Hi, we need a soccer-playing humanoid robot for our own research on walking and team play. We'll build three a year ourselves and play matches with them. The class we enter caps height at 600 mm, and I'd like about 4 kg so that one student can catch it. Our motion software handles 20 driven joints; how you share them out is up to you. It has to walk, balance on one leg and kick a 65 mm tennis ball with either foot. It will fall on carpet, to any side, many times a match, and it must get up by itself. It should see the ball at its feet and the field behind it without turning round. Children come to our open days, so give it a friendly look.

A few things are fixed. The vision software runs on a handheld PC that we already own: 150 x 95 x 35 mm, 500 g, with its own battery, wireless LAN and one USB port. We need to reach its keys and charging socket. Everything else runs at 18.5 V, because our chargers and bench supplies do. Reckon with 55 W on average in play, and give me 0.4 h on a charge. If a joint's drive dies, we want to swap it beside the field with hand tools and no soldering.

By our standards this is a premium machine, so performance comes before price, but I can't pay for production tooling for three robots. Our workshop can weld, print, machine, cut and fold, and make small mouldings. The usual suppliers do castings, gears, springs, circuit boards, surface finishing and catalogue parts.

---

## What the joints must hold

I budget 4.5 kg, or 44 N, because the drives and the PC alone weigh 2.4 kg. The link masses below are estimates.

| Joint | Worst case | Needs, N m | Peak / kept up, N m |
|---|---|---|---|
| Hip roll | One leg: 2.7 kg at 58 mm, free leg 0.9 kg at 116 mm | 2.6 | 6.3 / 2.1 |
| Hip pitch | Trunk level on one leg: 1.9 kg at 0.2 m | 3.7 | 6.3 / 2.1 |
| Knee | One leg, thigh level: 44 N x 0.130 m | 5.7 | 6.3 / 2.1 |
| Ankle pitch | Tipping over the toe: 44 N x 0.080 m | 3.5 | 6.3 / 2.1 |
| Ankle roll | Tipping over the sole's edge: 44 N x 0.045 m | 2.0 | 6.3 / 2.1 |
| Trunk pitch | Bent level: 1.9 kg at 0.10 m | 1.9 | 6.3 / 2.1 |
| Shoulder | Pushing up with 16 N at 0.23 m reach | 3.7 | 3.7 / 1.2 |

I take a third of the holding torque as what a drive can keep up. One-leg poses and deep squats are therefore for moments only.

## Sharing out twenty joints

Six joints in each leg place a foot freely. Two in the trunk and three in each arm use up the rest, so the head is fixed.

| Choice | Taken | Loses | Why |
|---|---|---|---|
| Drives | Bought bus servos: 11 large, 9 medium | Own motors, gears and drivers | Twenty drive units to develop for three robots a year |
| Size | Two sizes | All medium / all large | 3.7 N m is under the knee's 5.7 / 9 x 44 g = 0.4 kg more |
| Hip yaw | Inside the thigh, below crossed roll and pitch axes | Above the hip | Bearing and servo add about 43 mm to a robot of 597 mm |
| Sight | Three fixed cameras | Moving neck | It takes joints from arms or trunk |
| Limb frames | Milled rectangular tube | Folded channels | Before windows, a 50 x 45 x 2 tube is some 500 times stiffer in twist than the channel |
| Wiring | Fused trunks to the limbs | Servo to servo | Three stalled leg drives take 8.7 A; a servo plug bears 3 A |

The heights add up as 32 mm to the ankle, 125 shin, 130 thigh, 99 to the waist pitch axis and 211 to the crown: 597 mm. The hips stand 116 mm apart, which leaves 26 mm between soles 90 mm wide. The trunk stands 39 mm ahead of the hips, so the PC on its back lies almost above them.

## Joints that survive a tackle

A servo shaft alone should not carry a leg. Each pitch and roll joint of legs and trunk, and each shoulder roll, is a fork. One cheek is screwed to the servo's horn (at the hip roll, to its case); the other carries a flanged 3 x 10 x 4 ball bearing, screwed to the opposite side on a spacer. At 6.3 N m, each of the eight horn screws carries 6.3 / (8 x 0.011) = 72 N. Shoulder pitch and elbow hang on their horns.

The three yaw joints have no room for a second cheek. Each gets a slim crossed roller bearing, 20 x 31 x 5, which bears 16 N m of tilt against 6.3 x 1.41 = 8.9 N m if hip roll and hip pitch peak together. Seat and journal are 0.15 mm shorter than the bearing's nominal width, so a clamp ring outside and the hub and horn inside nip both rings.

The ankle is a block with two upright servos, one behind the other. It allows 45 degrees toe down and 72 up.

## Foot and ball

The sole is 90 x 148 mm, cut from 2.5 mm plate. A toe strip rises to 20.5 mm above the floor, so with the foot flat it meets the ball 12 mm below its middle. The hip alone, unloaded, swings the toe at 6.6 rad/s x 0.287 m = 1.9 m/s.

## Falling on purpose

- **Back:** two foam cushions behind the pelvis and one behind the head touch first. An aluminium post leads the head's blow into the neck, past the cameras.
- **Front:** the nose is a hood round the front lens, standing ahead of it, with braces to the neck. The chest cover thickens toward its hem and has foam behind it.
- **Side:** round guards enclose the upper arms. A firm foam pad lies level with the shoulder's roll axis, so a dive hardly turns the arm against its gears.
- **Hips:** a rising thigh would break a hard apron. The hip cover is soft, with two slits, and a thigh turns its flap up.

## Making three a year

| Pieces | Material | Process | What it asks of the shape |
|---|---|---|---|
| Pelvis, limbs, spine, neck | 6061-T6 tube, 2 mm | Saw, mill, anodise | Windows with 2 mm corners; pressed-in nuts, as the walls are too thin for threads |
| Forks of hips and waist, brackets, shoulder beam, cradle | 5052-H32 sheet, 1.5 to 2.5 mm | Laser, bend | Inside radius equal to thickness |
| Shoulder forks | 7075-T6 | Mill | Inside corners of 2.5 mm radius, 24 mm deep |
| Yaw caps; hubs and spacers | 6061-T6 | Mill; turn | Bearing seats reached from one side |
| Soles, forearms | 7075-T6, 2.5 mm | Laser | Flat, no bends |
| Head, chest and back covers, toe strips | ABS | Print | Thin shells, with ribs or bosses where loaded |
| Rear pad, arm guards, smile | ABS sheet | Mill, as a laser frees toxic fumes; hot bend where curved | Simple bends |
| Hip cover | Foam rubber, 3 mm | Hot pressing | One pull; a mould routed from tooling board |
| Cushions and liners | Foam | Cut from sheet | Constant thickness |

## Power and leads

The pack is five lithium-polymer cells, 18.5 V and 1.3 Ah, so 24 Wh. It lies in the pelvis behind a sheet guard. Current passes a 40 A fuse, a two-pole rocker switch and a step-down stage, which holds the drives at 18.5 V when the pack is full. If all twenty drives stall, they ask for 11 x 2.9 + 9 x 1.9 = 49 A, which is above the fuse's rating and allowed for an instant only.

Each leg has two trunks and each arm one; every trunk has its own fuse and branches to one tail per servo. Latched couplings part the ankles and arms. Leads cross the joints in loops between ties, splices or latched plugs. The cameras and the controller reach the PC's single port through a four-port hub.

## Building and getting back in

The pelvis receives its battery tray, waist unit, switch and power board first. Each leg is built aside and goes in from below; then comes the chest, built aside with its PC and cameras. Leads, head and chest covers, arms, battery, rear pad and hip cover follow. A fork slips on beside the horn's pilot, moves onto it, and is locked by the bearing's screw, so one screw frees that side again. The two bearing rings bonded into the pelvis stay there; a leg comes out when its spacer is slid from behind the bearing.

## Check against the brief

| Target | Verdict |
|---|---|
| 600 mm high | Met: 597 mm standing straight |
| About 4 kg | Missed: estimated 4.5 kg. Can one student still catch 4.6 kg, the larger pack included? The knee then needs 45 N x 0.130 m = 5.9 N m of its 6.3, to be tested under load |
| 20 driven joints | Met: 12 in the legs, 2 in the trunk, 6 in the arms |
| Balance on one leg | For moments only: 2.6 N m against 2.1 kept up. The controller must therefore lean pelvis and trunk 15 degrees over the standing leg (the model's kicking pose still leans 1.5 degrees the other way), which takes off 3.7 x sin 15° = 1.0 and leaves 1.6. The free leg swings outward and adds some back, so this must be checked with weighed links |
| Walk, and kick with either foot | To be tested under load |
| Falls to any side | To be tested. A side fall from standing may leave a small set in a fork folded from 5052-H32, so the shoulder forks are milled from 7075-T6, which yields at over twice the stress. They must be drop-tested together with the servo and bracket behind them, which take a harder blow |
| Gets up by itself | To be tested: both arms push 32 N at peak, or 32 x 17 / 18.5 = 29 N on a low pack, against 45 N of weight with the larger pack, so the robot first tucks its legs under to carry the rest |
| Ball and rear field in view | To be tested: the cameras look forward and 145 degrees to each side, so the flanks depend on the lenses. With the trunk upright, a ball at the toes lies some 54 degrees below the front camera's axis, so a lens that reaches it must be chosen, or the robot has to bend |
| PC fits, keys and charger in reach | Fit met: the cradle on the back takes the PC's 150 mm between wings 155 mm apart. Reach not shown: the cover's 22 x 33 mm opening lies where I suppose the keys and socket to be. Please measure their places, and the USB port's, on your PC |
| 18.5 V | Met as the rated voltage: 5 cells x 3.7 V = 18.5 V. The step-down stage, still to be tested, should hold the drives there, but they follow the pack down to about 17 V as it empties. The knee's peak then falls to 6.3 x 17 / 18.5 = 5.8 N m, under the 5.9 of a one-leg squat with the thigh level, so the controller must bar that squat below 18 V, where the knee still has 6.3 x 18 / 18.5 = 6.1. That is too close for estimated masses, so the limit has to be worked out again from weighed links |
| 0.4 h at 55 W | Missed: 22 Wh needed. With a fifth of its charge kept back, the pack gives 0.8 x 24 = 19 Wh, which lasts 19 / 55 = 0.35 h. It must grow to 1.8 Ah, or 33 Wh, which adds some 70 g. The pelvis has room for it only downward, so its clearance from a thigh swung back has to be worked out |
| Drive swap without soldering | Met: screws and plugs; foam and hook-and-loop tape stuck to some cases, and some cable ties, must be renewed |
| Friendly look | Met as far as eyes and a smile go |
| Premium, no production tooling | Not costed; the only mould is routed board. Tubes such as 60 x 55 x 2 must be found in stock or milled from thicker ones, as an extrusion die would be tooling |

I accept some weak spots. There are no brakes, so the robot collapses without power. The controller sits it down when play stops and when the pack falls to 17 V, and on open days a barrier keeps children out of its reach, standing or falling, while it is switched on. Falling with an arm raised, the robot reaches 0.49 + 0.23 = 0.72 m from its feet, and a child's arm reaches some 0.6 m over the barrier, so this stands 1.5 m outside the area that the robot plays in. Joint ranges overlap: a thigh swung outward meets the waist bracket at about 90 degrees of hip pitch, and a heel meets the rear pad at 115 degrees of knee bend unless the hip bends too. The controller keeps the limbs apart. The step-down stage still has to be proved on the bench.

The model that follows still has the 1.3 Ah pack. Please don't release it for building until the weight, the pack, the step-down stage, the front lens, the tubes and the openings for the PC's keys and sockets are settled. Leaning, getting up and the shoulders' drop test can be worked out on the first robot.

design.py (build123d, millimetres) builds the pieces and their assembly, and ends with product, the parts list, where each made piece names the folder of its shop programs. Its other words: bodies: what moves as one, the first standing still; joins: how the copies of a body hold; joints: a tree, each at 0 in the pose drawn; cables: drawn only; order: each copy with the way it comes from, and how far; show: about six seconds of the product at work; beside: lies by the product; bends: pressed aside as the other moves; yearly: how many are made in a year; spec: the ratings, loads, sizes and flows of such a product; drives: what moves each axis; tools: tool points with their payload; balances: it walks, flies, swims or balances. Part 1 of 3:

FILE: design.py
"""A 600 mm soccer-playing humanoid with 20 driven joints. It faces -y, and its left is +x."""

import math
from types import SimpleNamespace

from build123d import *


# Skeleton
HIP_X = 58
THIGH = 130
SHIN = 125
ANKLE_Y = -8  # the ankle axis lies ahead of the shin's middle
ANKLE_Z = 32
WAIST_Y = -39  # the trunk stands ahead of the hips
CRANK = 30  # the trunk pitch axis lies ahead of the spine, so that the chest's hem swings clear under it
SHOULDER_X = 118
SHOULDER_Z = 102  # above the trunk pitch axis
UPPER_ARM = 110
FOREARM = 120

# Stock and holes
WALL = 2  # of all tubes and most sheet
THIN = 1.5  # sheet of cradle and tray
THICK = 2.5  # sheet of the forks at hips and waist, and walls of the milled shoulder forks
STRUT = 3.5
RIM = WALL + STRUT / 2  # what windows leave of a tube's corner
CORNER = 2  # inside radius of milled windows
M2, M25, M3 = 2, 2.5, 3
FREE = {M2: 2.2, M25: 2.7, M3: 3.2}  # clearance holes
ACCESS = 5  # hole for a hex driver
SLIP = 0.3  # room round an actuator's rib
PLAY = 0.1  # beside each wall where a piece slides between two; a tube's seats are skimmed to size, and the screws take up the rest

# Actuators: the output is +z, the tail +y. Flange holes are (across, along)
LARGE = SimpleNamespace(width=40, nose=13, tail=48, flange=17.9, rib=13, rib_end=41, holes=[(17, 4), (17, 26), (11, 45)],
                        horn=28, circle=22, first=22.5, screw=M25, pilot=10,
                        sockets=[Plane((x, 48, 0), (1, 0, 0), (0, 1, 0)) for x in (-7, 7)])
MEDIUM = SimpleNamespace(width=35.6, nose=11.3, tail=39.3, flange=15.4, rib=11, rib_end=32.5, holes=[(15, 6), (15, 23), (8.5, 36.5)],
                         horn=22, circle=16, first=0, screw=M2, pilot=8,
                         sockets=[Plane((x, 24, -18), (1, 0, 0), (0, 0, -1)) for x in (-5, 5)])
RIB, RIB_CORNER = 2.6, 3.2  # the raised middle of both faces
HORN = 5.1  # horn face above the flange
PILOT = 1.5
PAST_PILOT = PILOT + 0.5  # a fork slips on so far beside its place
BOSS = 0.5  # idler boss on the back
PLUG = (4, 12.4, 7)  # Molex 5264, four pins at 2.5 pitch
PLUG_PROUD, PLUG_TIGHT = 1, 0.04

# Bearings: flanged F623 at the idlers, and slim crossed rollers at the yaw joints, which bear 16 N m of tilt
IDLER = SimpleNamespace(bore=3, ring=5.2, shield=5.8, outer=10, width=4, flange=11.5, lip=1, pitch=6.4, ball=1.6)
YAW = SimpleNamespace(bore=20, ring=23.5, shield=27, outer=31, width=5)
IDLER_SEAT, YAW_SEAT, YAW_SHAFT = IDLER.outer, YAW.outer, YAW.bore  # H7, H7 and h6: all are pushed in by hand and held by screws
BONDED_SEAT = IDLER_SEAT + 0.02  # the pelvis's two outer rings are set in retaining compound, which holds them both ways
SPACER_D, SPACER_BORE, LONG_SPACER = 5, 3.1, 10
IDLER_SPACERS = {"Thin spacer": 1, "Short spacer": 2.1, "Roll spacer": 2.1, "Knee spacer": 11}  # under the inner rings, so that each flange lies on its cheek
SPACER_FOOT = (8, 1.5)  # diameter and height of the roll spacer's foot, which spans a clinch nut's hole
CLINCH_HOLE = 4.2  # for self-clinching nuts M2.5 and M3, and standoffs M2.5
SINK = 5.8  # countersink for ISO 10642 M2.5
STANDOFF = 6
POST = STANDOFF - WALL  # boards and cameras stand so far off their walls
LEAD_IN = 0.3

# Yaw unit, from the fork's pitch axis downward
FORK = 2 * (LARGE.flange + HORN)  # inside width
FORK_ROOM = 0.6  # more on the idler's side, for the horn's pilot to pass
FORK_DROP = 37.6
FORK_HALF = 15
CHEEK = 14.5  # radius round a large horn
NIP = 0.15  # seat and journal are so much shorter than the bearing (5 +0/-0.075), so that the screws clamp its rings
HUB_FLANGE_D, HUB_FLANGE, HUB_L, HUB_RECESS = YAW.ring, 2.5, YAW.width - NIP, 2  # flange and horn clamp the inner ring
YAW_TOP = -(FORK_DROP + THICK + HUB_FLANGE)
YAW_HORN = CAP_SEAT = YAW_TOP - YAW.width
CAP_TOP = YAW_TOP - NIP
CAP_FOOT = YAW_HORN - HORN
CAP_RAIL = YAW_TOP - 2.4  # rails and thigh end lower than the bearing's boss, to clear the pelvis in a full tuck
CAP_BOSS, CAP_FLOOR, CAP_BORE, CAP_TAIL, CAP_CORNER = 18, 4, 28, 12, 3.2
CAP_TAP, CAP_DRILL = 6, 8.3  # depths of its side holes
CLAMP_PITCH, CLAMP_BORE, CLAMP_TAP = 27, 27.5, 5.5  # the ring that holds the outer ring down
HIP_CAP = SimpleNamespace(half=27.9, rail=5, front=-28, rear=8, screws=[(y, CAP_FOOT + 3.8) for y in (4, -24)])
WAIST_CAP = SimpleNamespace(half=22.5, rail=4, front=-MEDIUM.tail, rear=4, screws=[(y, CAP_FOOT + 3.8) for y in (-8, -34)])  # narrow, so that the thighs rise past it

# Legs
THIGH_TUBE = SimpleNamespace(half=30, front=-41.5, rear=13.5, front_top=-52, band=-55, middle=-80, front_end=-118, rear_end=-77)
SHIN_TUBE = SimpleNamespace(half=25, deep=22.5, top=6, bar=-34, front_end=-66, rear_end=-52, middle=-82)
KNEE_X = THIGH_TUBE.half - WALL - LARGE.flange - HORN  # the knee actuator's middle, toward its horn
BLOCK = SimpleNamespace(half=20, deep=50, top=49, foot=9)  # cross block of hip and ankle
HIP_FRONT, ANKLE_FRONT = -24.5, -26  # their front faces
IDLER_GAP = IDLER_SPACERS["Roll spacer"] + IDLER.width - IDLER.lip - WALL
ROLL_FRONT = HIP_FRONT - IDLER_GAP  # inner faces of the pelvis
ROLL_REAR = ROLL_FRONT + 96
FOOT_FRONT = ANKLE_FRONT - IDLER_GAP  # and of the foot bracket
FOOT_REAR = ANKLE_FRONT + BLOCK.deep + 2 * LARGE.flange + HORN
IDLER_BOSS = 9
SOLE = SimpleNamespace(half=45, toe=-80, heel=68, thick=2.5, rim=9, heel_r=12)
FOOT_HALF = 17
SOLE_SCREWS = [(x, y) for x in (-11, 11) for y in (-19, 53)]
TOE_HIGH, TOE_THICK, TOE_FLANGE = 18, 3, 12

# Pelvis
PELVIS = SimpleNamespace(top=58, foot=-12, half=80, rear_half=60, notch=19.5, arch=29, bay=(30, -17, 22))
WAIST_Z = 99
# The waist brackets run on under the top as its two webs: their undersides over the hip block, over its lead and at the rear
WEB = SimpleNamespace(foot=43, relief=(-2, 16, 46.5), tail=50, flange=11.5, front=-18, rear=ROLL_REAR - 2)
BRACKET_SCREW, WEB_X, WEB_SCREWS = (33, 35), 16.3, (-13, 22, 61)  # in the front wall, and along the top
COVER_SCREW, COVER_WASHER = (75, 51), (9, 0.8)  # ISO 7093 M3
PAD_POST = 20  # the rear pad's spacers
PAD_SCREWS = [(x, z) for x in (-34, 34) for z in (4, 52)]
PAD, SHELF_PAD, BATTERY_CUSHION = 3, 2, 4  # foam before the PC; under it, and over and before the battery; behind the battery
# The pack lies above all that a hip fork can reach, and its guard's lower corners lie before the roll actuators' cases
BATTERY = SimpleNamespace(half=36, front=30, rear=ROLL_REAR - BATTERY_CUSHION, foot=-1, top=37, pads=24, guard=42.5, guard_foot=0.5)
TRAY_SCREWS, TRAY_EAR = [(-30.5, 43.5), (30.5, 43.5)], (11, 4.8)  # an ear's width, and its height over the screw
# Two-pole rocker switch for a 22 x 28.5 cut-out, with 6.3 mm tabs, and the collar that lifts these over the battery
SWITCH = SimpleNamespace(y=47, hole=(22, 28.5), bezel=(25, 31), rim=2.2, deep=17, tip=8, pole=5.5, tabs=(0, 10), tab=(6.3, 0.8, 9))
COLLAR = SimpleNamespace(room=(2 * WEB.flange, 31), high=11, ear=8)
SWITCH_Z = PELVIS.top + COLLAR.high
STRAP_W, STRAP_T = 14, 1

# Chest, from the trunk pitch axis
SPINE = SimpleNamespace(half=20, deep=22.5, foot=-21, top=117, mouth=21)
BEAM = SimpleNamespace(half=81, top=122.5, flange=106, ear=(66, 84))  # a channel; its front flange has an ear at each end
SHOULDER_HORN = BEAM.half + HORN
BEAM_SCREWS = [(-12, 111), (12, 111)]
WING = SimpleNamespace(top=118, tip=41.5, foot=SHOULDER_Z - MEDIUM.tail - 1.7, screws=[(46.5, 111), (72, 111)], low_screw=(72, 89))  # of a shoulder bracket, inside the beam's flanges
CRADLE_SCREWS = [(x, z) for x in (-14, 14) for z in (54, 97)]
PC = SimpleNamespace(half=75, front=27, rear=62, foot=19, top=114, strap=34, port=(60, 46), panel=49, keys=(81, 73), jack=64)
CRADLE = SimpleNamespace(half=77.5, tab=58, shelf=44, wing=(38, 104), tab_screw=(16.5, 7), wing_screws=[(42, 47), (42, 99)], pad=(45, 63))
USB_SHELL, USB_GRIP, USB_ELBOW = (12, 4.5, 12), (16, 8, 18), (16, 18, 10)  # USB-A: the shell, and the grips of a straight and an angled plug
MINI_SHELL, MINI_ELBOW, MINI_HIGH = (6.5, 6.8, 3), (12, 16, 7), 2.05  # mini-B: shell and grip of the controller's angled plug, and its middle above the board
HUB = SimpleNamespace(wide=20, front=-14, rear=21, foot=21, top=41, pitch=8.5)
NECK = SimpleNamespace(half=42, deep=22.5, high=25, screws=(66, 22))  # the screws' pitch across and along
NECK_TOP = BEAM.top + NECK.high
# The post that backs the head: a box tube on the neck's rear wall, cut to a channel behind the cameras
HEAD_POST = SimpleNamespace(half=6, rear=NECK.deep + 20, foot=124.5, top=204, waist=(151, 32), screws=[(0, 129), (0, 141)], shell_screws=[(0, 163), (0, 177)])

# Boards: width, height, holes' pitch across and up, height of the middle
BOARD_T, BOARD_CORNER, LEAD_HOLE = 1.6, 2, 3.75
POWER_BOARD = SimpleNamespace(w=72, h=72, across=52, up=50, z=28, notch=7.4)
CONTROLLER = SimpleNamespace(w=76, h=52, across=28, up=42, z=82)
ATTITUDE = SimpleNamespace(w=40, h=34, across=28, up=24, z=38)
# Their sockets: the edge that each looks out of, and its place along that edge
SOCKET_PITCH, SOCKET_HIGH = 12, 2.5
SOCKET_PEG = (3, 4.6)  # Micro-Fit 43045: the hole for its peg, and how far that lies behind the mouth
POWER_BOARD.sockets = {"left hip": ((-1, 0), SOCKET_PITCH), "trunk": ((-1, 0), 0), "left leg": ((-1, 0), -SOCKET_PITCH),
                       "right hip": ((1, 0), SOCKET_PITCH), "right leg": ((1, 0), -SOCKET_PITCH), "battery": ((0, -1), 0),
                       "left arm": ((0, 1), -14), "controller": ((0, 1), 0), "right arm": ((0, 1), 14)}
POWER_BOARD.switch = [(4.2, 20.5), (-4.2, 20.5)]  # solder holes of the leads from and to the switch
CONTROLLER.sockets = {"bus": ((0, -1), -27), "attitude": ((0, -1), 27), "usb": ((1, 0), 6)}
ATTITUDE.sockets = {"controller": ((1, 0), 0)}

# Leads: thickness of the flat trunk (0.75 mm2) and tail (0.35 mm2), diameters of the others, and the XT60's pitch
TRUNK_D, TAIL_D, USB_D, POWER_D, LINK_D, XT60 = 1.9, 1.5, 2.4, 3.5, 1.8, 7.2
SPLICE, SPLICE_LANE, PATCH = (9, 4, 16), 3, 1.5  # a splice lies on a patch of hook-and-loop tape
COUPLING = SimpleNamespace(side=7, long=25, plug=17, nose=(5.6, 6), latch=(3, 1.2, 11))  # Micro-Fit 43020 and 43025, four pins, mated
INNER_SOCKET = ("knee", "shoulder pitch", "shoulder roll")  # these are fed by their inner or front socket, the others by their outer or rear one
TIE = SimpleNamespace(loop=(6, RIM), w=2.5, head=(5, 3.6, 4.7), thigh=-66, shin=(-8, -94.5))  # drawn round a strut and two leads

# Cameras: azimuth from the front, tilt downward, the carrier's edge there, and the way up its tab
CAMERAS = [(0, 33, (0, -10), 29.5), (145, 20, (11.5, 8), 33.5), (-145, 20, (-11.5, 8), 33.5)]
CAMERA_W, CAMERA_HOLES, CAMERA_HOLDER, CAMERA_SOCKET = 32, 26, 12, 3.5
LENS_D, LENS_L = 28, 26.5  # M12 x 0.5 wide-angle lens; its length counts from the board
LENS_ROOM = LENS_D + 4  # the shells stand clear of the lenses, and come off over them
CARRIER_NECKS = (CAMERA_W + 2, 18, 18)
GROMMET = SimpleNamespace(hole=16, bore=12, rim=19, lip=2, y=1.5)  # passes a camera's plug beside two leads
CARRIER_SCREWS = [(-14.5, -5), (14.5, -5)]

# Arms
ARM_HALF = MEDIUM.flange + PLAY + WALL
YOKE_HALF = 12
FOREARM_ROOT, FOREARM_TIP, FOREARM_T = 13, 10, 2.5
GUARD = SimpleNamespace(r=32, wall=1, top=18, foot=-120, slot=(38, 53, -65), arc=274, mouth=-15, mouth_arc=236, liner=3, liner_foot=-42)  # slot: from and to in degrees, and top
HOOP = SimpleNamespace(z=-52, high=20, wall=2.6, pitch=12, seat=2.5, bore=5.6)
CUSHION = 10  # foam that takes the falls
GUARD_PAD = SimpleNamespace(half=15, high=25, foot=-14.5)  # firm foam, level with the roll axis, so that a dive hardly turns the arm against its gears

SHELL = 1.2
CHEST_ROWS = [(-25, 67, -61), (5, 65, -59), (35, 63, -56), (65, 62, -54), (95, 61, -53), (BEAM.top + SHELL, 61, -52)]  # z, half width, front
CHEST_STOUT = (1.2, 0.9, 0.6, 0.3, 0, 0)  # what the front wall gains in each row, for falls on the chest
CHEST_REAR, CHEST_CROWN, CHEST_CORNER, CHEST_EDGE = 22, 4, 11, 7
CHEST_HEM = [(-67, -21), (-47, -16.5), (CHEST_REAR + 1, -7)]  # y, z
HEM_PAD = SimpleNamespace(wide=25, half=14, low=19.5, high=17.5)  # half its height, and its depth below and above
COLLAR_PAD = (43, 108.5)  # half width and underside
SIDE_WASHER = (6, 0.5)  # ISO 7089 M2.5
CHEST_TOP_SCREW = (53, -15)
BACK = SimpleNamespace(half=CRADLE.half + THIN + 0.8 + SHELL, front=26, rear=66, foot=11, top=119, corner=8, edge=4, wall=1.8)
HEAD_ROWS = [(120, 41, 40), (145, 44.5, 43), (167, 48.5, 45), (189, 52, 46), (211, 53, 46)]  # z, half width, rear
HEAD_FRONT, HEAD_SEAM, HEAD_CORNER, HEAD_EDGE, BROW_STEP = -46, -12, 18, 9, 2
CHIN, JAW, NAPE = 125.5, 145, 154
FACE_SCREW, LUG = (42, 175), 4.5
NOSE = SimpleNamespace(root=23, tip=17.5, long=29, lead=1, slant=12, blend=8)  # its hood stands 3 ahead of the lens in a fall
BRACE = SimpleNamespace(x=24, thick=3, foot=137, top=176, gap=0.2)
LEDGE = SimpleNamespace(x=38.5, rear=8, thick=3, gap=0.3)  # the head shell stands on the neck's ends
REAR_HOLE = (23, 20, 22)  # round a rear lens: how far behind its front it begins, its width there, and its flare in degrees
HEAD_PAD = SimpleNamespace(wide=44, high=16, y=46.7, z=195)  # the cushion that meets the floor in a fall on the back, and its seat
EYE_D, EYE_X, EYE_Z, PUPIL_D = 19, 30, 187, 10
SMILE_HALF, SMILE_Z, SMILE_BAND, SMILE_T = 22.5, 147.5, 4, 0.8
HIP_COVER_X = (0, 27, 48, 66, 82, 104)
HIP_COVER_ROWS = [(-54, (-66, -74, -83, -87, -86, -78)), (-35, (-76, -80, -86, -89, -87, -80)), (-15, (-86, -87, -89, -89, -86, -79)),  # z, and y at each x
                  (8, (-92, -92, -89, -83, -78, -71)), (28, (-92, -90, -78, -62, -57, -55)), (44, (-88, -85, -60, -37, -35, -35)),
                  (53, (-86, -83, -56, -34, -33, -33)), (64, (-85, -82, -56, -34, -33, -33))]
HIP_COVER = SimpleNamespace(half=97, foot=-50, top=58, top_half=72, slit=27, slit_w=3.2, slit_top=-15, flap=-42, wall=3)
REAR_PAD = SimpleNamespace(flat=46, wing=20, angle=20, radius=16, foot=-18, top=80, dip=69, hollow=70, foam=3, cushion=(24, 76), bore=7.5)
BALL_D, BALL_SEAM, BALL_AT, BALL_TURN, BALL_RUN = 65, 2.5, (-115, -190), (-40, 20, 20), 240

# Axes of the left side and the trunk: parent, link, place in the parent, positive direction, range, actuator, pose (left, right)
# The ranges are each axis's own, and the controller keeps the limbs apart. A thigh turns up the soft hip cover from about 30 and rises to 110
# while hip roll and yaw are near 0; swung outward or turned inward, it meets the waist bracket at about 90. No leg reaches the battery.
# A heel meets the rear pad at 115 unless the hip is bent too
AXES = {
    "hip roll": ("pelvis", "hip block", (HIP_X, 0, 0), (0, -1, 0), (-20, 60), LARGE, (-15.5, 16)),
    "hip pitch": ("hip block", "hip fork", (0, 0, 0), (-1, 0, 0), (-40, 110), LARGE, (5, 10)),
    "hip yaw": ("hip fork", "thigh", (0, 0, 0), (0, 0, 1), (-45, 45), MEDIUM, (0, 0)),
    "knee": ("thigh", "shin", (0, 0, -THIGH), (1, 0, 0), (0, 140), LARGE, (5, 110)),
    "ankle pitch": ("shin", "ankle block", (0, ANKLE_Y, -SHIN), (-1, 0, 0), (-45, 72), LARGE, (0, 69)),
    "ankle roll": ("ankle block", "foot", (0, 0, 0), (0, -1, 0), (-35, 35), LARGE, (14, -13)),
    "trunk yaw": ("pelvis", "waist", (0, WAIST_Y, WAIST_Z), (0, 0, 1), (-60, 60), MEDIUM, (6,)),
    "trunk pitch": ("waist", "chest", (0, -CRANK, 0), (1, 0, 0), (-20, 70), LARGE, (3,)),
    "shoulder pitch": ("chest", "shoulder", (SHOULDER_X, 0, SHOULDER_Z), (-1, 0, 0), (-80, 180), MEDIUM, (-43, 28)),
    "shoulder roll": ("shoulder", "upper arm", (0, 0, 0), (0, -1, 0), (0, 100), MEDIUM, (6, 5)),
    "elbow": ("upper arm", "forearm", (0, 0, -UPPER_ARM), (-1, 0, 0), (0, 135), MEDIUM, (28, 29)),
}
LEAN = 1.5
SIDES = {"left": 1, "right": -1}
X, Y, Z = Vector(1, 0, 0), Vector(0, 1, 0), Vector(0, 0, 1)
FAR = 200
CUT = Mode.SUBTRACT
UP = (Align.CENTER, Align.CENTER, Align.MIN)
DOWN = (Align.CENTER, Align.CENTER, Align.MAX)


# Sketch features

def side(x):
    """The plane at x, with y and z as its coordinates; it looks along +x."""
    return Plane.YZ.offset(x)


def front(y):
    """The plane at y, with x and z as its coordinates; it looks along -y."""
    return Plane.XZ.offset(-y)


def both(points):
    """The points and their mirror images."""
    return [(s * u, v) for u, v in points for s in (-1, 1)]


def symmetric(points):
    """An outline from its right half."""
    return [*points, *[(-u, v) for u, v in reversed(points) if u]]


def wire(points):
    turn = sum(a[0] * b[1] - a[1] * b[0] for a, b in zip(points, [*points[1:], points[0]]))
    return Wire.make_polygon(points if turn > 0 else points[::-1])


def shape(points, radius=CORNER, mode=Mode.ADD):
    """A polygon with round corners."""
    face = Face(wire(points))
    add(face.fillet_2d(radius, face.vertices()) if radius else face, mode=mode)


def rect(u0, u1, v0, v1, radius=CORNER, mode=Mode.ADD):
    shape([(u0, v0), (u1, v0), (u1, v1), (u0, v1)], radius, mode)


def discs(points, diameter, mode=Mode.ADD):
    with Locations(*points):
        Circle(diameter / 2, mode=mode)


def lobe(centre, radius, points, mode=Mode.ADD):
    """A round end, whose tangents run to the first and the last of the points; these go anticlockwise round it."""
    def touch(point, hand):
        du, dv = point[0] - centre[0], point[1] - centre[1]
        angle = math.atan2(dv, du) + hand * math.acos(radius / math.hypot(du, dv))
        return centre[0] + radius * math.cos(angle), centre[1] + radius * math.sin(angle)
    shape([touch(points[0], -1), *points, touch(points[-1], 1)], 0, mode)
    discs([centre], 2 * radius, mode)


def windows(*cells, mode=Mode.ADD):
    """Lattice windows; each cell is given by the centre lines of the struts round it."""
    for cell in cells:
        face = Face(wire(cell).offset_2d(-STRUT / 2, Kind.INTERSECTION))
        add(face.fillet_2d(CORNER, face.vertices()), mode=mode)


def braced(u0, u1, v0, v1):
    """Two cells, with a diagonal from (u0, v0) to (u1, v1)."""
    return [(u0, v0), (u1, v0), (u1, v1)], [(u0, v0), (u1, v1), (u0, v1)]


def crossed(u0, u1, v0, v1):
    """Four cells round a cross."""
    rim = [(u0, v0), (u1, v0), (u1, v1), (u0, v1)]
    return [[a, b, ((u0 + u1) / 2, (v0 + v1) / 2)] for a, b in zip(rim, [*rim[1:], rim[0]])]


def horn_points(size):
    """The screws of a horn: all eight on a large one, every other one on a medium one."""
    angles = [math.radians(size.first + 45 * k) for k in (range(8) if size is LARGE else range(1, 8, 2))]
    return [(size.circle / 2 * math.cos(a), size.circle / 2 * math.sin(a)) for a in angles]


def horn_face(size, centre=(0, 0), mode=Mode.ADD):
    """Pilot hole and screw holes for a Dynamixel horn."""
    discs([centre], size.pilot, mode)
    discs([(centre[0] + u, centre[1] + v) for u, v in horn_points(size)], FREE[size.screw], mode)


def case_face(size, rows, centre=(0, 0), way=1, mouth=FAR, mode=Mode.ADD):
    """Slot for an actuator's rib and holes for these rows of its flange screws; way is the side its tail points to."""
    u, v = centre
    rect(u - size.rib - SLIP, u + size.rib + SLIP, v - way * mouth, v + way * (size.rib_end + SLIP), 3, mode)
    discs([(u + a, v + way * b) for a, b in both([size.holes[k] for k in rows])], FREE[M25], mode)


def socket_spot(board, name, behind=0):
    """The middle of a socket's mouth, or a place behind it, from the middle of its board."""
    (u, v), along = board.sockets[name]
    return (u * (board.w / 2 - behind), along) if u else (along, v * (board.h / 2 - behind))


def corners(across, up):
    return both([(across / 2, s * up / 2) for s in (-1, 1)])


def board_points(board):
    return [(u, board.z + v) for u, v in corners(board.across, board.up)]


# Solid features

def tube(plane, u0, u1, v0, v1, length):
    with BuildSketch(plane) as section:
        rect(u0, u1, v0, v1, 0)
        rect(u0 + WALL, u1 - WALL, v0 + WALL, v1 - WALL, 0, CUT)
    extrude(section.sketch, length)


def fold(origin, outward, inside, angle, radius):
    """Where a flange lies: its inner face, from the end of the bend on, with y along it and z toward the inside."""
    edge = Plane(origin, Vector(outward).cross(Vector(inside)), inside)
    return Plane(edge.location * Pos(0, 0, radius) * Rot(X=angle) * Pos(0, 0, -radius))


def bend(origin, outward, inside, width, thick=WALL, angle=90, radius=None):
    """A bend on the sheet's edge whose middle is origin. Gives the plane of the flange beyond it."""
    radius = radius or thick
    edge = fold(origin, outward, inside, 0, radius)
    corners = [edge.from_local_coords(p) for p in [(-width / 2, 0, 0), (width / 2, 0, 0), (width / 2, 0, -thick), (-width / 2, 0, -thick)]]
    add(Solid.revolve(Face(Wire.make_polygon(corners)), angle, Axis(edge.from_local_coords((0, 0, radius)), edge.x_dir)))
    return fold(origin, outward, inside, angle, radius)


def lead_in(plane, centre, diameter=IDLER_SEAT):
    """The chamfer at the mouth of a bearing seat in the face that plane lies in and looks out of."""
    with Locations(plane), Locations(centre):
        Cone(diameter / 2 - LEAD_IN, diameter / 2 + LEAD_IN, 2 * LEAD_IN, align=DOWN, mode=CUT)


def turned(plane, depth=0):
    """The plane seen from behind, depth below it; y stays."""
    return Plane(plane.location * Pos(0, 0, -depth) * Rot(Y=180))


def pegs(plane, points, diameter, length, mode=Mode.ADD):
    with BuildSketch(plane) as ends:
        discs(points, diameter)
    extrude(ends.sketch, length, mode=mode)


# Legs

def make_thigh_left():
    t = THIGH_TUBE
    x, y0, y1, knee = t.half - WALL, t.front + WALL, t.rear - WALL, (0, -THIGH)
    with BuildPart() as thigh:
        tube(Plane.XY.offset(CAP_RAIL), -t.half, t.half, t.front, t.rear, -(THIGH + CHEEK + CAP_RAIL))
        with BuildSketch(side(-t.half), side(x)):
            rect(-FAR, FAR, -FAR, t.front_end - CORNER, 0)
            lobe(knee, CHEEK, [(t.rear + 5, t.front_end), (t.front, t.front_end), (t.front, t.front_end - CORNER)], CUT)
            node = (-10, t.front_end + 1)
            windows(*braced(y0, y1, t.middle, t.band), [(y0, t.middle), (y1, t.middle), (y1, node[1]), node],
                    [(y0, t.middle), node, (-16, -THIGH - 3), (y0, t.front_end)])
            shape([(HIP_CAP.front, CAP_RAIL), (y0, t.front_top), (t.front, t.front_top), (t.front, CAP_RAIL)], 0)
            discs(HIP_CAP.screws, FREE[M25])
            discs([knee], IDLER_SEAT)
        extrude(amount=WALL, mode=CUT)
        with BuildSketch(side(-t.half)):
            horn_face(LARGE, knee)
        extrude(amount=WALL, mode=CUT)
        lead_in(side(t.half), knee)
        with BuildSketch(front(y0)):
            rect(-x, x, -FAR, t.front_end)
            rect(-x, x, t.front_top, 0, 0)
            windows(*crossed(-x, x, t.front_end + WALL, t.front_top - WALL))
        extrude(amount=WALL, mode=CUT)
        with BuildSketch(front(t.rear)):  # cut back for the folded shin, notched for the yaw bearing
            rect(-x, x, -FAR, t.rear_end)
            rect(-CAP_BOSS - 0.5, CAP_BOSS + 0.5, CAP_FOOT - 1, 0)
            windows(*braced(-x, x, t.rear_end + WALL, CAP_FOOT - 3))
        extrude(amount=WALL, mode=CUT)
    return thigh.part


def make_thigh_right():
    return mirror(make_thigh_left(), Plane.YZ)


def make_shin_left():
    t = SHIN_TUBE
    x, y, ankle, low = t.half - WALL, t.deep - WALL, (ANKLE_Y, -SHIN), -SHIN + CHEEK - 1
    with BuildPart() as shin:
        tube(Plane.XY.offset(t.top), -t.half, t.half, -t.deep, t.deep, -(SHIN + CHEEK + t.top))
        with BuildSketch(side(-t.half), side(x)):
            rect(-FAR, FAR, -FAR, t.middle, 0)
            lobe(ankle, CHEEK, [(t.deep, t.middle), (-t.deep, t.middle)], CUT)
            windows(*braced(y, -y, t.middle, t.rear_end + WALL), [(-y, t.middle), (y - 1, t.middle), (9, low)], [(-y, t.middle), (9, low), (-y, low)])
            discs([ankle], IDLER_SEAT)
        extrude(amount=WALL, mode=CUT)
        with BuildSketch(side(-t.half)):
            case_face(LARGE, (0, 1, 2), way=-1)
            lobe((0, 0), LARGE.horn / 2 + 0.5, [(LARGE.horn / 2 + 0.5, 20), (-LARGE.horn / 2 - 0.5, 20)])
            horn_face(LARGE, ankle)
        extrude(amount=WALL, mode=CUT)
        lead_in(side(t.half), ankle)
        with BuildSketch(side(x)):
            discs([(0, 0)], SPACER_D + 0.1)
            discs(both([(LARGE.holes[2][0], -LARGE.holes[2][1])]), FREE[M25])
            windows([(0, -3), (y, -40), (-y, -40)], *[[(s * 5, 4), (s * y, 4), (s * y, -40), (s * 4, -10)] for s in (-1, 1)])
        extrude(amount=WALL, mode=CUT)
        with BuildSketch(front(-y)):
            rect(-x, x, -FAR, t.front_end)
            windows(*braced(x, -x, t.bar, t.top - WALL), *crossed(-x, x, t.front_end + WALL, t.bar))
        extrude(amount=WALL, mode=CUT)
        with BuildSketch(front(t.deep)):  # ends above the swing of the ankle roll actuator
            rect(-x, x, -FAR, t.rear_end)
            windows(*crossed(-x, x, t.rear_end + WALL, t.top - WALL))
        extrude(amount=WALL, mode=CUT)
    return shin.part


def make_shin_right():
    return mirror(make_shin_left(), Plane.YZ)


def block_tube(face, foot):
    """The tube of a cross block, with side walls that take the pitch actuator."""
    b = BLOCK
    tube(Plane.XY.offset(foot), -b.half, b.half, face, face + b.deep, b.top - foot)
    with BuildSketch(side(-b.half), side(b.half - WALL)) as seats:
        case_face(LARGE, (1, 2))
        rect(face + WALL, face + b.deep - WALL, -FAR, b.foot)
    extrude(seats.sketch, WALL, mode=CUT)


def make_hip_block():
    b, disc, rear = BLOCK, CHEEK + 1, HIP_FRONT + BLOCK.deep
    x = b.half - WALL
    with BuildPart() as block:
        block_tube(HIP_FRONT, -disc)
        with BuildSketch(front(HIP_FRONT + WALL), front(rear)):
            rect(-FAR, FAR, -FAR, b.foot - 3, 0)
            lobe((0, 0), disc, [(b.half, b.foot - 3), (0, b.top), (-b.half, b.foot - 3)], CUT)
            windows(*crossed(-x, x, disc, b.top - WALL))
        extrude(amount=WALL, mode=CUT)
        with BuildSketch(front(rear)):
            horn_face(LARGE)
        extrude(amount=WALL, mode=CUT)
        with BuildSketch(front(HIP_FRONT + WALL)):
            discs([(0, 0)], CLINCH_HOLE)
            discs(horn_points(LARGE), ACCESS)
        extrude(amount=WALL, mode=CUT)
    return block.part


def make_roll_shim():
    with BuildPart() as shim:
        with BuildSketch():
            rect(-LARGE.width / 2, LARGE.width / 2, 0, LARGE.tail + 1)
            case_face(LARGE, (0, 1, 2), mode=CUT)
        extrude(amount=WALL)
    return shim.part


def make_ankle_block():
    b, eye = BLOCK, 7
    x = b.half - WALL
    with BuildPart() as block:
        block_tube(ANKLE_FRONT, -eye)
        with BuildSketch(front(ANKLE_FRONT + WALL)):
            for s in (-1, 1):
                shape([(s * 40, b.foot - CORNER), (s * 10, b.foot - CORNER), (s * 5, -eye - 3), (s * 40, -eye - 3)])
            discs([(0, 0)], CLINCH_HOLE)
            discs(both([LARGE.holes[2]]), ACCESS)
            windows(*braced(-x, x, b.foot + 2, LARGE.rib_end - 1))
        extrude(amount=WALL, mode=CUT)
        with BuildSketch(front(ANKLE_FRONT + b.deep)):
            case_face(LARGE, (0, 2))
            rect(-FAR, FAR, -FAR, 0, 0)
        extrude(amount=WALL, mode=CUT)
    return block.part


def yaw_fork(crank):
    """The fork on a yaw hub; its pitch axis lies crank ahead of the yaw axis."""
    flat, rise = {1: FORK / 2 - THICK, -1: FORK / 2 + FORK_ROOM - THICK}, FORK_DROP - THICK
    with BuildPart() as fork:
        with BuildSketch(Plane.XY.offset(-FORK_DROP)):
            rect(-flat[-1], flat[1], -FORK_HALF, FORK_HALF, 0)
            horn_face(MEDIUM, mode=CUT)
        extrude(amount=-THICK)
        for s in (-1, 1):
            cheek, axis = bend((s * flat[s], 0, -FORK_DROP), s * X, Z, 2 * FORK_HALF, THICK), (s * crank, rise)
            with BuildSketch(cheek):
                lobe(axis, CHEEK, [(-FORK_HALF, 0), (FORK_HALF, 0)])
                if not crank:
                    rect(-9, 9, 8, rise - CHEEK - 1, mode=CUT)
                if s > 0:
                    horn_face(LARGE, axis, CUT)
                else:
                    discs([axis], IDLER_SEAT, CUT)
            extrude(amount=-THICK)
            if s < 0:
                lead_in(turned(cheek, THICK), (crank, rise))
    return fork.part


def make_yaw_fork():
    return yaw_fork(0)


def make_waist_fork():
    return yaw_fork(CRANK)


def cap_boss(mode=Mode.ADD):
    RectangleRounded(2 * CAP_BOSS, 2 * CAP_BOSS, CAP_BOSS - CLAMP_PITCH / 2, mode=mode)


def yaw_cap(size):
    inner, tail, clamps, tap_drill = size.half - size.rail, -MEDIUM.tail, corners(CLAMP_PITCH, CLAMP_PITCH), M25 - 0.45
    with BuildPart() as cap:
        with BuildSketch(Plane.XY.offset(CAP_FOOT)):
            rect(-size.half, size.half, size.front, size.rear, 0)
            rect(-CAP_TAIL, CAP_TAIL, tail, 0, 0)
            cap_boss()
            offset(amount=CAP_CORNER)
            offset(amount=-CAP_CORNER - 1)
            offset(amount=1)
        extrude(amount=CAP_RAIL - CAP_FOOT)
        with BuildSketch(Plane.XY.offset(CAP_FOOT + CAP_FLOOR)):
            rect(-inner, inner, -FAR, -CAP_BOSS, CAP_CORNER)
        extrude(amount=20, mode=CUT)
        with BuildSketch(Plane.XY.offset(CAP_RAIL)):
            cap_boss()
        extrude(amount=CAP_TOP - CAP_RAIL)
        pegs(Plane.XY.offset(CAP_SEAT), [(0, 0)], YAW_SEAT, 20, CUT)
        pegs(Plane.XY.offset(CAP_FOOT), [(0, 0)], CAP_BORE, 20, CUT)
        lead_in(Plane.XY.offset(CAP_TOP), (0, 0), YAW_SEAT)
        chamfer(cap.faces().sort_by(Axis.Z)[0].outer_wire().edges(), 2 * LEAD_IN)  # leads it into the thigh
        with BuildSketch(Plane.XY.offset(CAP_FOOT)):
            rect(-MEDIUM.rib - SLIP, MEDIUM.rib + SLIP, -MEDIUM.rib_end - SLIP, 0, RIB_CORNER)
        extrude(amount=RIB + 0.2, mode=CUT)
        pegs(Plane.XY.offset(CAP_FOOT), [(u, -v) for u, v in both(MEDIUM.holes[1:])], FREE[M25], CAP_FLOOR, CUT)
        pegs(Plane.XY.offset(CAP_TOP), clamps, M25, -CLAMP_TAP, CUT)
        pegs(Plane.XY.offset(CAP_TOP), clamps, tap_drill, -FAR, CUT)
        for s in (-1, 1):
            pegs(side(s * size.half), size.screws, M25, -s * CAP_TAP, CUT)
            pegs(side(s * size.half), size.screws, tap_drill, -s * CAP_DRILL, CUT)
            with Locations(*[Plane((s * (size.half - CAP_DRILL), y, z), z_dir=-s * X) for y, z in size.screws]):
                Cone(tap_drill / 2, 0, 0.3 * tap_drill, align=UP, mode=CUT)
    return cap.part


def make_clamp_ring():
    with BuildPart() as ring:
        with BuildSketch():
            cap_boss()
            Circle(CLAMP_BORE / 2, mode=CUT)
        extrude(amount=WALL)
        with Locations((0, 0, WALL)), GridLocations(CLAMP_PITCH, CLAMP_PITCH, 2, 2):
            CounterSinkHole(FREE[M25] / 2, SINK / 2, counter_sink_angle=90)
    return ring.part


def make_yaw_cap():
    return yaw_cap(HIP_CAP)


def make_waist_cap():
    return yaw_cap(WAIST_CAP)


def hub_outline():
    """Radius and height: the recess for the horn's pilot, the bearing's seat, the flange and the pilot for the fork."""
    top, recess, pilot, seat, c = HUB_L + HUB_FLANGE, MEDIUM.pilot / 2, MEDIUM.pilot / 2 - 0.02, YAW_SHAFT / 2, LEAD_IN
    return [(0, HUB_RECESS), (recess, HUB_RECESS), (recess, c), (recess + c, 0), (seat - c, 0), (seat, c), (seat, HUB_L), (HUB_FLANGE_D / 2, HUB_L),
            (HUB_FLANGE_D / 2, top), (pilot, top), (pilot, top + PILOT - c), (pilot - c, top + PILOT), (0, top + PILOT)]


def make_yaw_hub():
    with BuildPart() as hub:
        with BuildSketch(Plane.XZ):
            shape(hub_outline(), 0)
        revolve(axis=Axis.Z)
        pegs(Plane.XY, [(0, 0)], ACCESS, FAR, CUT)  # for the horn's centre screw
        pegs(Plane.XY, horn_points(MEDIUM), FREE[M2], FAR, CUT)
    return hub.part


def sleeve(outer, bore, length):
    with BuildPart() as ring:
        Cylinder(outer / 2, length, align=UP)
        Cylinder(bore / 2, length, align=UP, mode=CUT)
    return ring.part


def make_thin_spacer():
    return sleeve(SPACER_D, SPACER_BORE, IDLER_SPACERS["Thin spacer"])


def make_short_spacer():
    return sleeve(SPACER_D, SPACER_BORE, IDLER_SPACERS["Short spacer"])


def make_roll_spacer():
    with BuildPart() as spacer:
        Cylinder(SPACER_FOOT[0] / 2, SPACER_FOOT[1], align=UP)
        Cylinder(SPACER_D / 2, IDLER_SPACERS["Roll spacer"], align=UP)
        Hole(SPACER_BORE / 2)
    return spacer.part


def make_knee_spacer():
    return sleeve(SPACER_D, SPACER_BORE, IDLER_SPACERS["Knee spacer"])


def make_long_spacer():
    return sleeve(SPACER_D, SPACER_BORE, LONG_SPACER)


def make_foot_bracket():
    floor = SOLE.thick + WALL - ANKLE_Z
    rise = -floor - WALL
    with BuildPart() as bracket:
        with BuildSketch(Plane.XY.offset(floor)):
            rect(-FOOT_HALF, FOOT_HALF, FOOT_FRONT + WALL, FOOT_REAR - WALL, 0)
            windows(*braced(-FOOT_HALF + 3, FOOT_HALF - 3, -14, 17), *braced(FOOT_HALF - 3, -FOOT_HALF + 3, 17, 48), mode=CUT)
            discs(SOLE_SCREWS, CLINCH_HOLE, CUT)
        extrude(amount=-WALL)
        cheek = bend((0, FOOT_FRONT + WALL, floor), -Y, Z, 2 * FOOT_HALF)
        with BuildSketch(cheek):
            lobe((0, rise), IDLER_BOSS, [(-FOOT_HALF, 6), (-FOOT_HALF, 0), (FOOT_HALF, 0), (FOOT_HALF, 6)])
            discs([(0, rise)], IDLER_SEAT, CUT)
        extrude(amount=-WALL)
        lead_in(turned(cheek, WALL), (0, rise))
        with BuildSketch(bend((0, FOOT_REAR - WALL, floor), Y, Z, 2 * FOOT_HALF)):
            lobe((0, rise), CHEEK, [(-FOOT_HALF, 6), (-FOOT_HALF, 0), (FOOT_HALF, 0), (FOOT_HALF, 6)])
            horn_face(LARGE, (0, rise), CUT)
        extrude(amount=-WALL)
    return bracket.part


def make_sole():
    s = SOLE
    x0, x1 = FOOT_HALF + 1, s.half - s.rim
    with BuildPart() as sole:
        with BuildSketch() as outline:
            rect(-s.half, s.half, s.toe, s.heel, 0)
            fillet(outline.vertices().group_by(Axis.Y)[-1], s.heel_r)
            fillet(outline.vertices().group_by(Axis.Y)[0], TOE_THICK)
            for k in (-1, 1):
                rect(k * x0, k * x1, s.toe + TOE_FLANGE + 4, 8, 4, CUT)
                rect(k * x0, k * x1, 15, s.heel - s.rim, 4, CUT)
            rect(-x0 + 7, x0 - 7, s.toe + TOE_FLANGE + 4, FOOT_FRONT - 5, 4, CUT)
            rect(-x0 + 7, x0 - 7, -10, 44, 4, CUT)
        extrude(amount=s.thick)
        with Locations(Plane((0, 0, 0), (1, 0, 0), (0, 0, -1))), Locations(*[(x, -y) for x, y in SOLE_SCREWS]):
            CounterSinkHole(FREE[M25] / 2, SINK / 2, counter_sink_angle=90)
    return sole.part


def make_toe_strip():
    with BuildPart() as strip:
        with BuildSketch() as plan:
            rect(-SOLE.half, SOLE.half, 0, TOE_FLANGE, 0)
            fillet(plan.vertices().group_by(Axis.Y)[0], TOE_THICK)
        extrude(amount=TOE_HIGH)
        with BuildSketch(side(0)):
            shape([(TOE_THICK, TOE_HIGH), (TOE_FLANGE, WALL), (TOE_FLANGE, TOE_HIGH)], 0)
        extrude(amount=SOLE.half, both=True, mode=CUT)
        with BuildSketch(Plane.XY.offset(WALL)):  # pockets that leave four gussets
            for k in (-1, 0, 1):
                rect(29.5 * k - 13.5, 29.5 * k + 13.5, TOE_THICK, 2 * TOE_FLANGE, 1)
        extrude(amount=TOE_HIGH, mode=CUT)
    return strip.part


# Pelvis

def web_points():
    """The screws along a web; the last holds the switch's collar too."""
    return [(WEB_X, y) for y in (*WEB_SCREWS, SWITCH.y)]


def make_pelvis():
    p = PELVIS
    y0, y1, under, edge, webs = ROLL_FRONT - WALL, ROLL_REAR + WALL, p.top - WALL, p.half, WAIST_CAP.half + WALL + 0.5
    with BuildPart() as pelvis:
        tube(side(-edge), y0, y1, p.foot, p.top, 2 * edge)
        with BuildSketch(Plane.XY.offset(p.foot)):
            rect(-FAR, FAR, y0, y1, 0)
        extrude(amount=WALL, mode=CUT)
        with BuildSketch(Plane.XY.offset(under)):
            rect(-FAR, FAR, y0, y1, 0)
            shape(symmetric([(edge, y0), (edge, -20), (p.rear_half + 4, p.bay[2]), (p.rear_half, ROLL_REAR - 4), (p.rear_half, y1)]), 0, CUT)
            rect(-p.notch, p.notch, -FAR, WAIST_Y + CAP_BOSS + 1, 5)
            with Locations((0, SWITCH.y)):
                RectangleRounded(*COLLAR.room, CORNER)
            rect(-9, 9, -11, 11, 6)
            discs(both(web_points()), FREE[M25])
            for s in (-1, 1):
                rect(s * p.bay[0], s * FAR, *p.bay[1:], 6)
                rect(s * (p.bay[0] - RIM), s * (p.bay[0] - RIM - 4.5), -4, 4)  # for a cable tie
                windows(*braced(s * 21, s * 57, 28, ROLL_REAR - 3))
        extrude(amount=WALL, mode=CUT)
        with BuildSketch(front(ROLL_FRONT)):
            rect(-FAR, FAR, p.foot, p.top, 0)
            shape(symmetric([(p.notch + 4, 4), (p.notch + 7, p.arch), (HIP_X, p.arch), (HIP_X, p.top)]), mode=CUT)
            for s in (-1, 1):
                arm = [(s * edge, 42), (s * edge, p.top), (s * 18, p.top), (s * 46, 30)]
                lobe((s * HIP_X, 0), IDLER_BOSS, arm[::s], CUT)
            rect(-p.notch, p.notch, 11, FAR)
            rect(-webs, webs, WEB.foot - 1, under)
            discs(both([(HIP_X, 0)]), BONDED_SEAT)
            discs(both([BRACKET_SCREW, COVER_SCREW]), CLINCH_HOLE)
        extrude(amount=WALL, mode=CUT)
        for centre in both([(HIP_X, 0)]):
            lead_in(front(y0), centre, BONDED_SEAT)
        with BuildSketch(front(y1)):
            rect(-FAR, FAR, p.foot, 0, 0)
            rect(-38, 38, -2, 4, mode=CUT)
            for s in (-1, 1):
                shape([(s * p.rear_half, 70), (s * p.rear_half, under - 3), (s * 74, 49), (s * (edge + 3), 30), (s * 100, 70)])
                case_face(LARGE, (0, 1, 2), (s * HIP_X, 0))
            windows(*crossed(-27, 27, 8, 40))
            rect(-10, 10, 43, under - 2.5)  # for the switch's leads
            discs([*board_points(POWER_BOARD), *PAD_SCREWS], CLINCH_HOLE)
            discs(TRAY_SCREWS, FREE[M25])
        extrude(amount=WALL, mode=CUT)
    return pelvis.part


def make_waist_bracket_left():
    w, wall, low, high, under = WEB, ROLL_FRONT - WALL, PELVIS.arch, WAIST_Z + CAP_RAIL, PELVIS.top - WALL
    root, tip, edge, (y0, y1, relief), tab = wall - 2 * WALL, WAIST_Y - MEDIUM.tail + 0.3, under - 2 * WALL, w.relief, w.foot - WALL
    with BuildPart() as bracket:
        with BuildSketch(side(WAIST_CAP.half)):
            shape([(root, low), (root, w.foot), (y0 - 6, w.foot), (y0, relief), (y1, relief), (y1 + 6, w.foot), (BATTERY.front + 5, w.foot), (w.rear, w.tail), (w.rear, edge),
                   (w.front - WALL, edge), (w.front - 2 * WALL, high), (tip, high), (tip, high - 9), (root - 9, low)], 0)
            SlotCenterPoint((root, tab + WALL / 2), (root - WALL / 2, tab + WALL / 2), WALL, mode=CUT)  # relief of the tab's bend
            discs([(WAIST_Y + y, WAIST_Z + z) for y, z in WAIST_CAP.screws], FREE[M25], CUT)
        extrude(amount=WALL)
        bend((WAIST_CAP.half + WALL, root, (low + tab) / 2), Y, X, tab - low)
        with BuildSketch(front(wall)):
            rect(WAIST_CAP.half + 2 * WALL, BRACKET_SCREW[0] + 5, low, tab, 0)
            discs([BRACKET_SCREW], FREE[M3], CUT)
        extrude(amount=WALL)
        bend((WAIST_CAP.half, (w.front + w.rear) / 2, edge), Z, -X, w.rear - w.front)
        with BuildSketch(Plane.XY.offset(under)):
            rect(w.flange, WAIST_CAP.half - WALL, w.front, w.rear, 0)
            discs(web_points(), CLINCH_HOLE, CUT)
        extrude(amount=-WALL)
    return bracket.part


def make_waist_bracket_right():
    return mirror(make_waist_bracket_left(), Plane.YZ)


def make_battery_tray():
    b, (ear, over_screw) = BATTERY, TRAY_EAR
    y0, y1, drop = b.front + THIN, ROLL_REAR - 2 * THIN, b.top - THIN - b.guard_foot
    with BuildPart() as tray:
        with BuildSketch(Plane.XY.offset(b.top)):
            rect(-b.half, b.half, y0, y1, 0)
            rect(-12, 12, y0 + 5, y1 - 5, mode=CUT)
        extrude(amount=THIN)
        with BuildSketch(bend((0, y0, b.top), -Y, -Z, 2 * b.half, THIN)):  # the pack's guard
            shape(symmetric([(b.half, 0), (b.half, drop - 22), (b.guard, drop - 15), (b.guard, drop - 2), (b.guard - 2, drop)]), 0)
        extrude(amount=-THIN)
        for x, z in TRAY_SCREWS:
            bend((x, y1, b.top + THIN), Y, Z, ear, THIN)
            with BuildSketch(front(ROLL_REAR)):
                rect(x - ear / 2, x + ear / 2, b.top + 2 * THIN, z + over_screw, 0)
                discs([(x, z)], CLINCH_HOLE, CUT)
            extrude(amount=THIN)
    return tray.part


def make_switch_collar():
    c = COLLAR
    with BuildPart() as collar:
        with BuildSketch():
            RectangleRounded(c.room[0] + 2 * WALL, c.room[1] + 2 * WALL, CORNER)
        extrude(amount=c.high)
        with BuildSketch():
            SlotCenterToCenter(2 * WEB_X, c.ear)
            discs(both([(WEB_X, 0)]), FREE[M25], CUT)
        extrude(amount=WALL)
        Box(*c.room, c.high - WALL, align=UP, mode=CUT)
        Box(*SWITCH.hole, c.high, align=UP, mode=CUT)
    return collar.part


# Chest and head frames

def make_spine():
    s = SPINE
    x, y, tail = s.half - WALL, s.deep - WALL, LARGE.tail - CRANK
    with BuildPart() as spine:
        tube(Plane.XY.offset(s.foot), -s.half, s.half, -s.deep, s.deep, s.top - s.foot)
        with BuildSketch(*[Plane((at, -CRANK, 0), -Z, X) for at in (-s.half, x)]):  # the pitch actuator lies level, its tail to the rear
            case_face(LARGE, (1, 2))
        extrude(amount=WALL, mode=CUT)
        with BuildSketch(side(-s.half), side(x)):
            rect(-FAR, -10, -FAR, 0, 0)
            shape([(tail - 8, s.foot), (y, s.foot + 7), (FAR, s.foot + 7), (FAR, s.foot)], 0)
            windows(*braced(-y, y, s.mouth + WALL, 70), *braced(y, -y, 70, s.top - WALL))
        extrude(amount=WALL, mode=CUT)
        with BuildSketch(front(-y), front(s.deep)):
            rect(-x, x, -FAR, s.mouth)
            discs(BEAM_SCREWS, CLINCH_HOLE)
        extrude(amount=WALL, mode=CUT)
        with BuildSketch(front(-y)):
            rect(-8, 8, s.mouth + 6, 60)
            rect(RIM - s.half, s.half - RIM, ATTITUDE.z - 6, ATTITUDE.z + 6)  # for cable ties
            windows(*crossed(-x, x, 66, 98))
            discs([*board_points(CONTROLLER), *board_points(ATTITUDE)], CLINCH_HOLE)
        extrude(amount=WALL, mode=CUT)
        with BuildSketch(front(s.deep)):
            windows(*crossed(-x, x, s.mouth + WALL, 49))
            rect(-9, 9, 56, 97)
            discs(CRADLE_SCREWS, CLINCH_HOLE)
        extrude(amount=WALL, mode=CUT)
    return spine.part


def make_shoulder_beam():
    b, under, y = BEAM, BEAM.top - WALL, SPINE.deep + PLAY - WALL
    root = under - WALL
    leg, ear = root - b.flange, root - b.ear[1]
    with BuildPart() as beam:
        with BuildSketch(Plane.XY.offset(under)):
            rect(-b.half, b.half, -y, y, 0)
            rect(-13, 13, -10, 10, 3, CUT)
            for s in (-1, 1):
                windows(*braced(s * 42, s * (b.half - 2), -8, y - 3), mode=CUT)
            discs([*corners(*NECK.screws), *both([CHEST_TOP_SCREW])], CLINCH_HOLE, CUT)
        extrude(amount=WALL)
        for s, end, low in ((-1, [(b.half, ear + 3), (b.half - 3, ear), (b.ear[0], ear), (b.ear[0] - 4, leg)], [WING.low_screw]), (1, [(b.half, leg)], [])):
            with BuildSketch(bend((0, s * y, under), s * Y, -Z, 2 * b.half)):
                shape(symmetric([(b.half, 0), *end]), 0)
                discs([(u, root - z) for u, z in (*BEAM_SCREWS, *both([*WING.screws, *low]))], FREE[M25], CUT)
            extrude(amount=-WALL)
    return beam.part


def make_shoulder_bracket():  # the cheek that carries a shoulder pitch actuator, with a wing on either side as its gusset
    w, flat, root = WING, SPINE.deep - 2 * WALL, BEAM.half - WALL
    with BuildPart() as bracket:
        with BuildSketch(side(BEAM.half)):
            rect(-flat, flat, w.foot, w.top, 0)
            case_face(MEDIUM, (0, 1, 2), (0, SHOULDER_Z), way=-1, mouth=4, mode=CUT)
            discs([(0, SHOULDER_Z)], MEDIUM.horn + 1.2, CUT)
        extrude(amount=WALL)
        for s in (-1, 1):
            bend((BEAM.half, s * flat, (w.foot + w.top) / 2), s * Y, -X, w.top - w.foot)
            with BuildSketch(front(s * SPINE.deep)):
                shape([(root, w.top), (w.tip, w.top), (w.tip, BEAM.flange), (BEAM.ear[0] - 8, BEAM.flange), (BEAM.ear[0], BEAM.ear[1]), (root - 4.5, w.foot), (root, w.foot)], 0)
                discs([*w.screws, w.low_screw], CLINCH_HOLE, CUT)
            extrude(amount=s * WALL)
    return bracket.part

def make_pc_cradle():
    c, rear, shelf = CRADLE, SPINE.deep + THIN, PC.foot - SHELF_PAD
    wing, tab, high = c.half - THIN, c.tab - 2 * THIN, 2 * c.tab_screw[1]
    with BuildPart() as cradle:
        with BuildSketch(front(rear)):
            shape(symmetric([(c.shelf, shelf + THIN), (c.shelf, shelf + 5), (c.shelf + 2, shelf + 5), (c.shelf + 2, 0), (tab, 0), (tab, high + 6),
                             (wing, c.wing[0]), (wing, c.wing[1])]), 0)
            rect(-9, 9, 56, 97, mode=CUT)
            rect(-18, 18, shelf + 9, 47, mode=CUT)
            for s in (-1, 1):
                windows(*braced(s * 22, s * 68, 34, 70), *braced(s * 68, s * 22, 70, c.wing[1] - 4), mode=CUT)
            discs(CRADLE_SCREWS, FREE[M25], CUT)
            discs(both([WING.low_screw]), FREE[M3], CUT)
        extrude(amount=THIN)
        with BuildSketch(bend((0, rear, shelf + THIN), -Z, Y, 2 * c.shelf, THIN)):
            rect(-c.shelf, c.shelf, 0, PC.rear - rear - THIN, 0)
            rect(-22, 22, 7, 29, mode=CUT)
        extrude(amount=-THIN)
        for s in (-1, 1):
            bend((s * wing, rear, sum(c.wing) / 2), s * X, Y, c.wing[1] - c.wing[0], THIN)
            with BuildSketch(side(s * c.half)):
                rect(rear + THIN, c.wing_screws[0][0] + 5, *c.wing, 0)
                rect(rear + 9, FAR, c.wing[0] + 17, c.wing[1] - 17, 4, CUT)
                discs(c.wing_screws, CLINCH_HOLE, CUT)
            extrude(amount=s * THIN)
            bend((s * tab, SPINE.deep, high / 2), s * X, -Y, high, THIN)
            with BuildSketch(side(s * c.tab)):
                rect(c.tab_screw[0] - 5, SPINE.deep - THIN, 0, high, 0)
                discs([c.tab_screw], CLINCH_HOLE, CUT)
            extrude(amount=-s * THIN)
    return cradle.part


def make_pc_pad():
    with BuildPart() as pad:
        with BuildSketch():
            RectangleRounded(46, 80, 4)
            RectangleRounded(24, 54, 4, mode=CUT)
        extrude(amount=PAD)
    return pad.part


def make_shelf_pad():
    return foam_block(20, 30, SHELF_PAD)


def foam_block(wide, high, thick):
    with BuildPart() as pad:
        with BuildSketch():
            RectangleRounded(wide, high, 3)
        extrude(amount=thick)
    return pad.part


def make_battery_pad():
    return foam_block(60, 24, SHELF_PAD)


def make_battery_cushion():  # covers the rear pad's nuts too
    return foam_block(2 * BATTERY.half + 3, 34, BATTERY_CUSHION)


def make_neck():
    n = NECK
    with BuildPart() as neck:
        tube(side(-n.half), -n.deep, n.deep, BEAM.top, NECK_TOP, 2 * n.half)
        with BuildSketch(Plane.XY.offset(BEAM.top)):
            rect(-24, 24, -15, 15, 4)
            discs(corners(*n.screws), FREE[M25])
        extrude(amount=WALL, mode=CUT)
        with BuildSketch(Plane.XY.offset(NECK_TOP - WALL)):
            discs([(0, GROMMET.y)], GROMMET.rim + 1)
            for s in (-1, 1):
                rect(s * 20, s * 38, -15, 15, 4)
            discs(CARRIER_SCREWS, CLINCH_HOLE)
        extrude(amount=WALL, mode=CUT)
        with BuildSketch(front(n.deep)):
            discs(HEAD_POST.screws, CLINCH_HOLE)
        extrude(amount=WALL, mode=CUT)
    return neck.part


def make_head_post():  # leads a fall on the back of the head into the neck, past the cameras
    p, near = HEAD_POST, NECK.deep + WALL
    with BuildPart() as post:
        tube(Plane.XY.offset(p.foot), -p.half, p.half, NECK.deep, p.rear, p.top - p.foot)
        with BuildSketch(side(0)):
            shape([(0, p.waist[0]), (near + 1, p.waist[0]), (p.waist[1], p.waist[0] + 7), (p.waist[1], p.top - 20), (p.rear - 5, p.top + 5), (0, p.top + 5)])
            shape([(near + 2, p.foot - 3), (p.rear - WALL - 1, NECK_TOP - 2), (FAR, NECK_TOP - 2), (FAR, p.foot - 3)])
        extrude(amount=p.half, both=True, mode=CUT)
        pegs(front(near), p.screws, FREE[M25], WALL, CUT)
        pegs(front(p.rear), p.shell_screws, CLINCH_HOLE, WALL, CUT)
    return post.part


def camera_tab(azimuth, tilt, edge):
    """The arguments of a camera tab's bend: origin, outward, inside and angle."""
    return (*edge, NECK_TOP + WALL), (math.sin(math.radians(azimuth)), -math.cos(math.radians(azimuth)), 0), Z, 90 - tilt


def camera_place(azimuth, tilt, edge, rise):
    """The middle of a camera's tab on its outer face, with z along the view."""
    return fold(*camera_tab(azimuth, tilt, edge), WALL).location * Pos(0, rise, -WALL) * Rot(Y=180)


def make_camera_carrier():
    half = CAMERA_W / 2 + 1
    with BuildPart() as carrier:
        with BuildSketch(Plane.XY.offset(NECK_TOP)):
            roots = [fold(*camera_tab(*camera[:3])[:3], 0, WALL) for camera in CAMERAS]
            shape([tuple(root.from_local_coords((s * neck / 2, 0, 0)))[:2] for root, neck in zip(roots, CARRIER_NECKS) for s in (1, -1)], 0)
            discs([(0, GROMMET.y)], GROMMET.hole, CUT)
            discs(CARRIER_SCREWS, FREE[M25], CUT)
        extrude(amount=WALL)
        for (azimuth, tilt, edge, rise), neck in zip(CAMERAS, CARRIER_NECKS):
            origin, outward, inside, angle = camera_tab(azimuth, tilt, edge)
            with BuildSketch(bend(origin, outward, inside, neck, WALL, angle)):
                shape(symmetric([(neck / 2, 0), (neck / 2, 5), (half, rise - half + 1), (half, rise + half)]), 0)
                rect(-9, 9, rise - 10, rise + 10, 3, CUT)
                discs([(u, rise + v) for u, v in corners(CAMERA_HOLES, CAMERA_HOLES)], CLINCH_HOLE, CUT)
            extrude(amount=-WALL)
    return carrier.part


def bare_board(board, leads=(), posts=(), locators=()):
    with BuildPart() as plate:
        with BuildSketch():
            RectangleRounded(board.w, board.h, BOARD_CORNER)
            with GridLocations(board.across, board.up, 2, 2):
                Circle(FREE[M25] / 2, mode=CUT)
            for u, z in posts:  # notches round the rear pad's spacers
                SlotCenterPoint((2 * u, z - board.z), (u, z - board.z), board.notch, mode=CUT)
            if leads:
                discs(leads, LEAD_HOLE, CUT)
            if locators:
                discs(locators, SOCKET_PEG[0], CUT)
        extrude(amount=BOARD_T)
    return plate.part


def make_power_board():
    trunks = [name for name in POWER_BOARD.sockets if name not in ("battery", "controller")]
    return bare_board(POWER_BOARD, POWER_BOARD.switch, PAD_SCREWS, [socket_spot(POWER_BOARD, name, SOCKET_PEG[1]) for name in trunks])


def make_controller_board():
    return bare_board(CONTROLLER)


def make_attitude_board():
    return bare_board(ATTITUDE)


# Arms

def make_shoulder_yoke():  # milled from the solid, not folded, as its base takes the blow of a sideways dive
    flat, rise = MEDIUM.flange + HORN - THICK, SHOULDER_X - SHOULDER_HORN - 2 * THICK
    with BuildPart() as yoke:
        with BuildSketch():
            rect(-flat - FORK_ROOM, flat, -YOKE_HALF, YOKE_HALF, 0)
            horn_face(MEDIUM, mode=CUT)
        extrude(amount=THICK)
        for s, reach in ((-1, flat + FORK_ROOM), (1, flat)):
            cheek = bend((s * reach, 0, THICK), s * X, Z, 2 * YOKE_HALF, THICK)
            with BuildSketch(cheek):
                lobe((0, rise), YOKE_HALF, [(-YOKE_HALF, 0), (YOKE_HALF, 0)])
                rect(-7, 7, 7, rise - YOKE_HALF, mode=CUT)
                if s > 0:
                    horn_face(MEDIUM, (0, rise), CUT)
                else:
                    discs([(0, rise)], IDLER_SEAT, CUT)
            extrude(amount=-THICK)
            if s < 0:
                lead_in(turned(cheek, THICK), (0, rise))
    return yoke.part


def hoop_screws(z=HOOP.z):
    return [(0, z + s * HOOP.pitch / 2) for s in (-1, 1)]


def make_upper_arm():
    inner, end, band = ARM_HALF - WALL, 2, MEDIUM.tail + 1
    with BuildPart() as arm:
        tube(Plane.XY.offset(-end), -ARM_HALF, ARM_HALF, -ARM_HALF, ARM_HALF, -(UPPER_ARM - 2 * end))
        with BuildSketch(front(-inner), front(ARM_HALF)):
            case_face(MEDIUM, (0, 2), way=-1)
            rect(-inner, inner, -FAR, band - UPPER_ARM)
            for s in (-1, 1):
                rect(s * 5, s * 13, band + 4 - UPPER_ARM, -band - 4)
        extrude(amount=WALL, mode=CUT)
        with BuildSketch(side(-ARM_HALF), side(inner)):
            case_face(MEDIUM, (0, 2), (0, -UPPER_ARM))
            rect(-inner, inner, -band, FAR)
            windows(*braced(-inner, inner, band + 2 - UPPER_ARM, -band - 2))
        extrude(amount=WALL, mode=CUT)
        pegs(front(ARM_HALF), hoop_screws(), CLINCH_HOLE, WALL, CUT)
    return arm.part
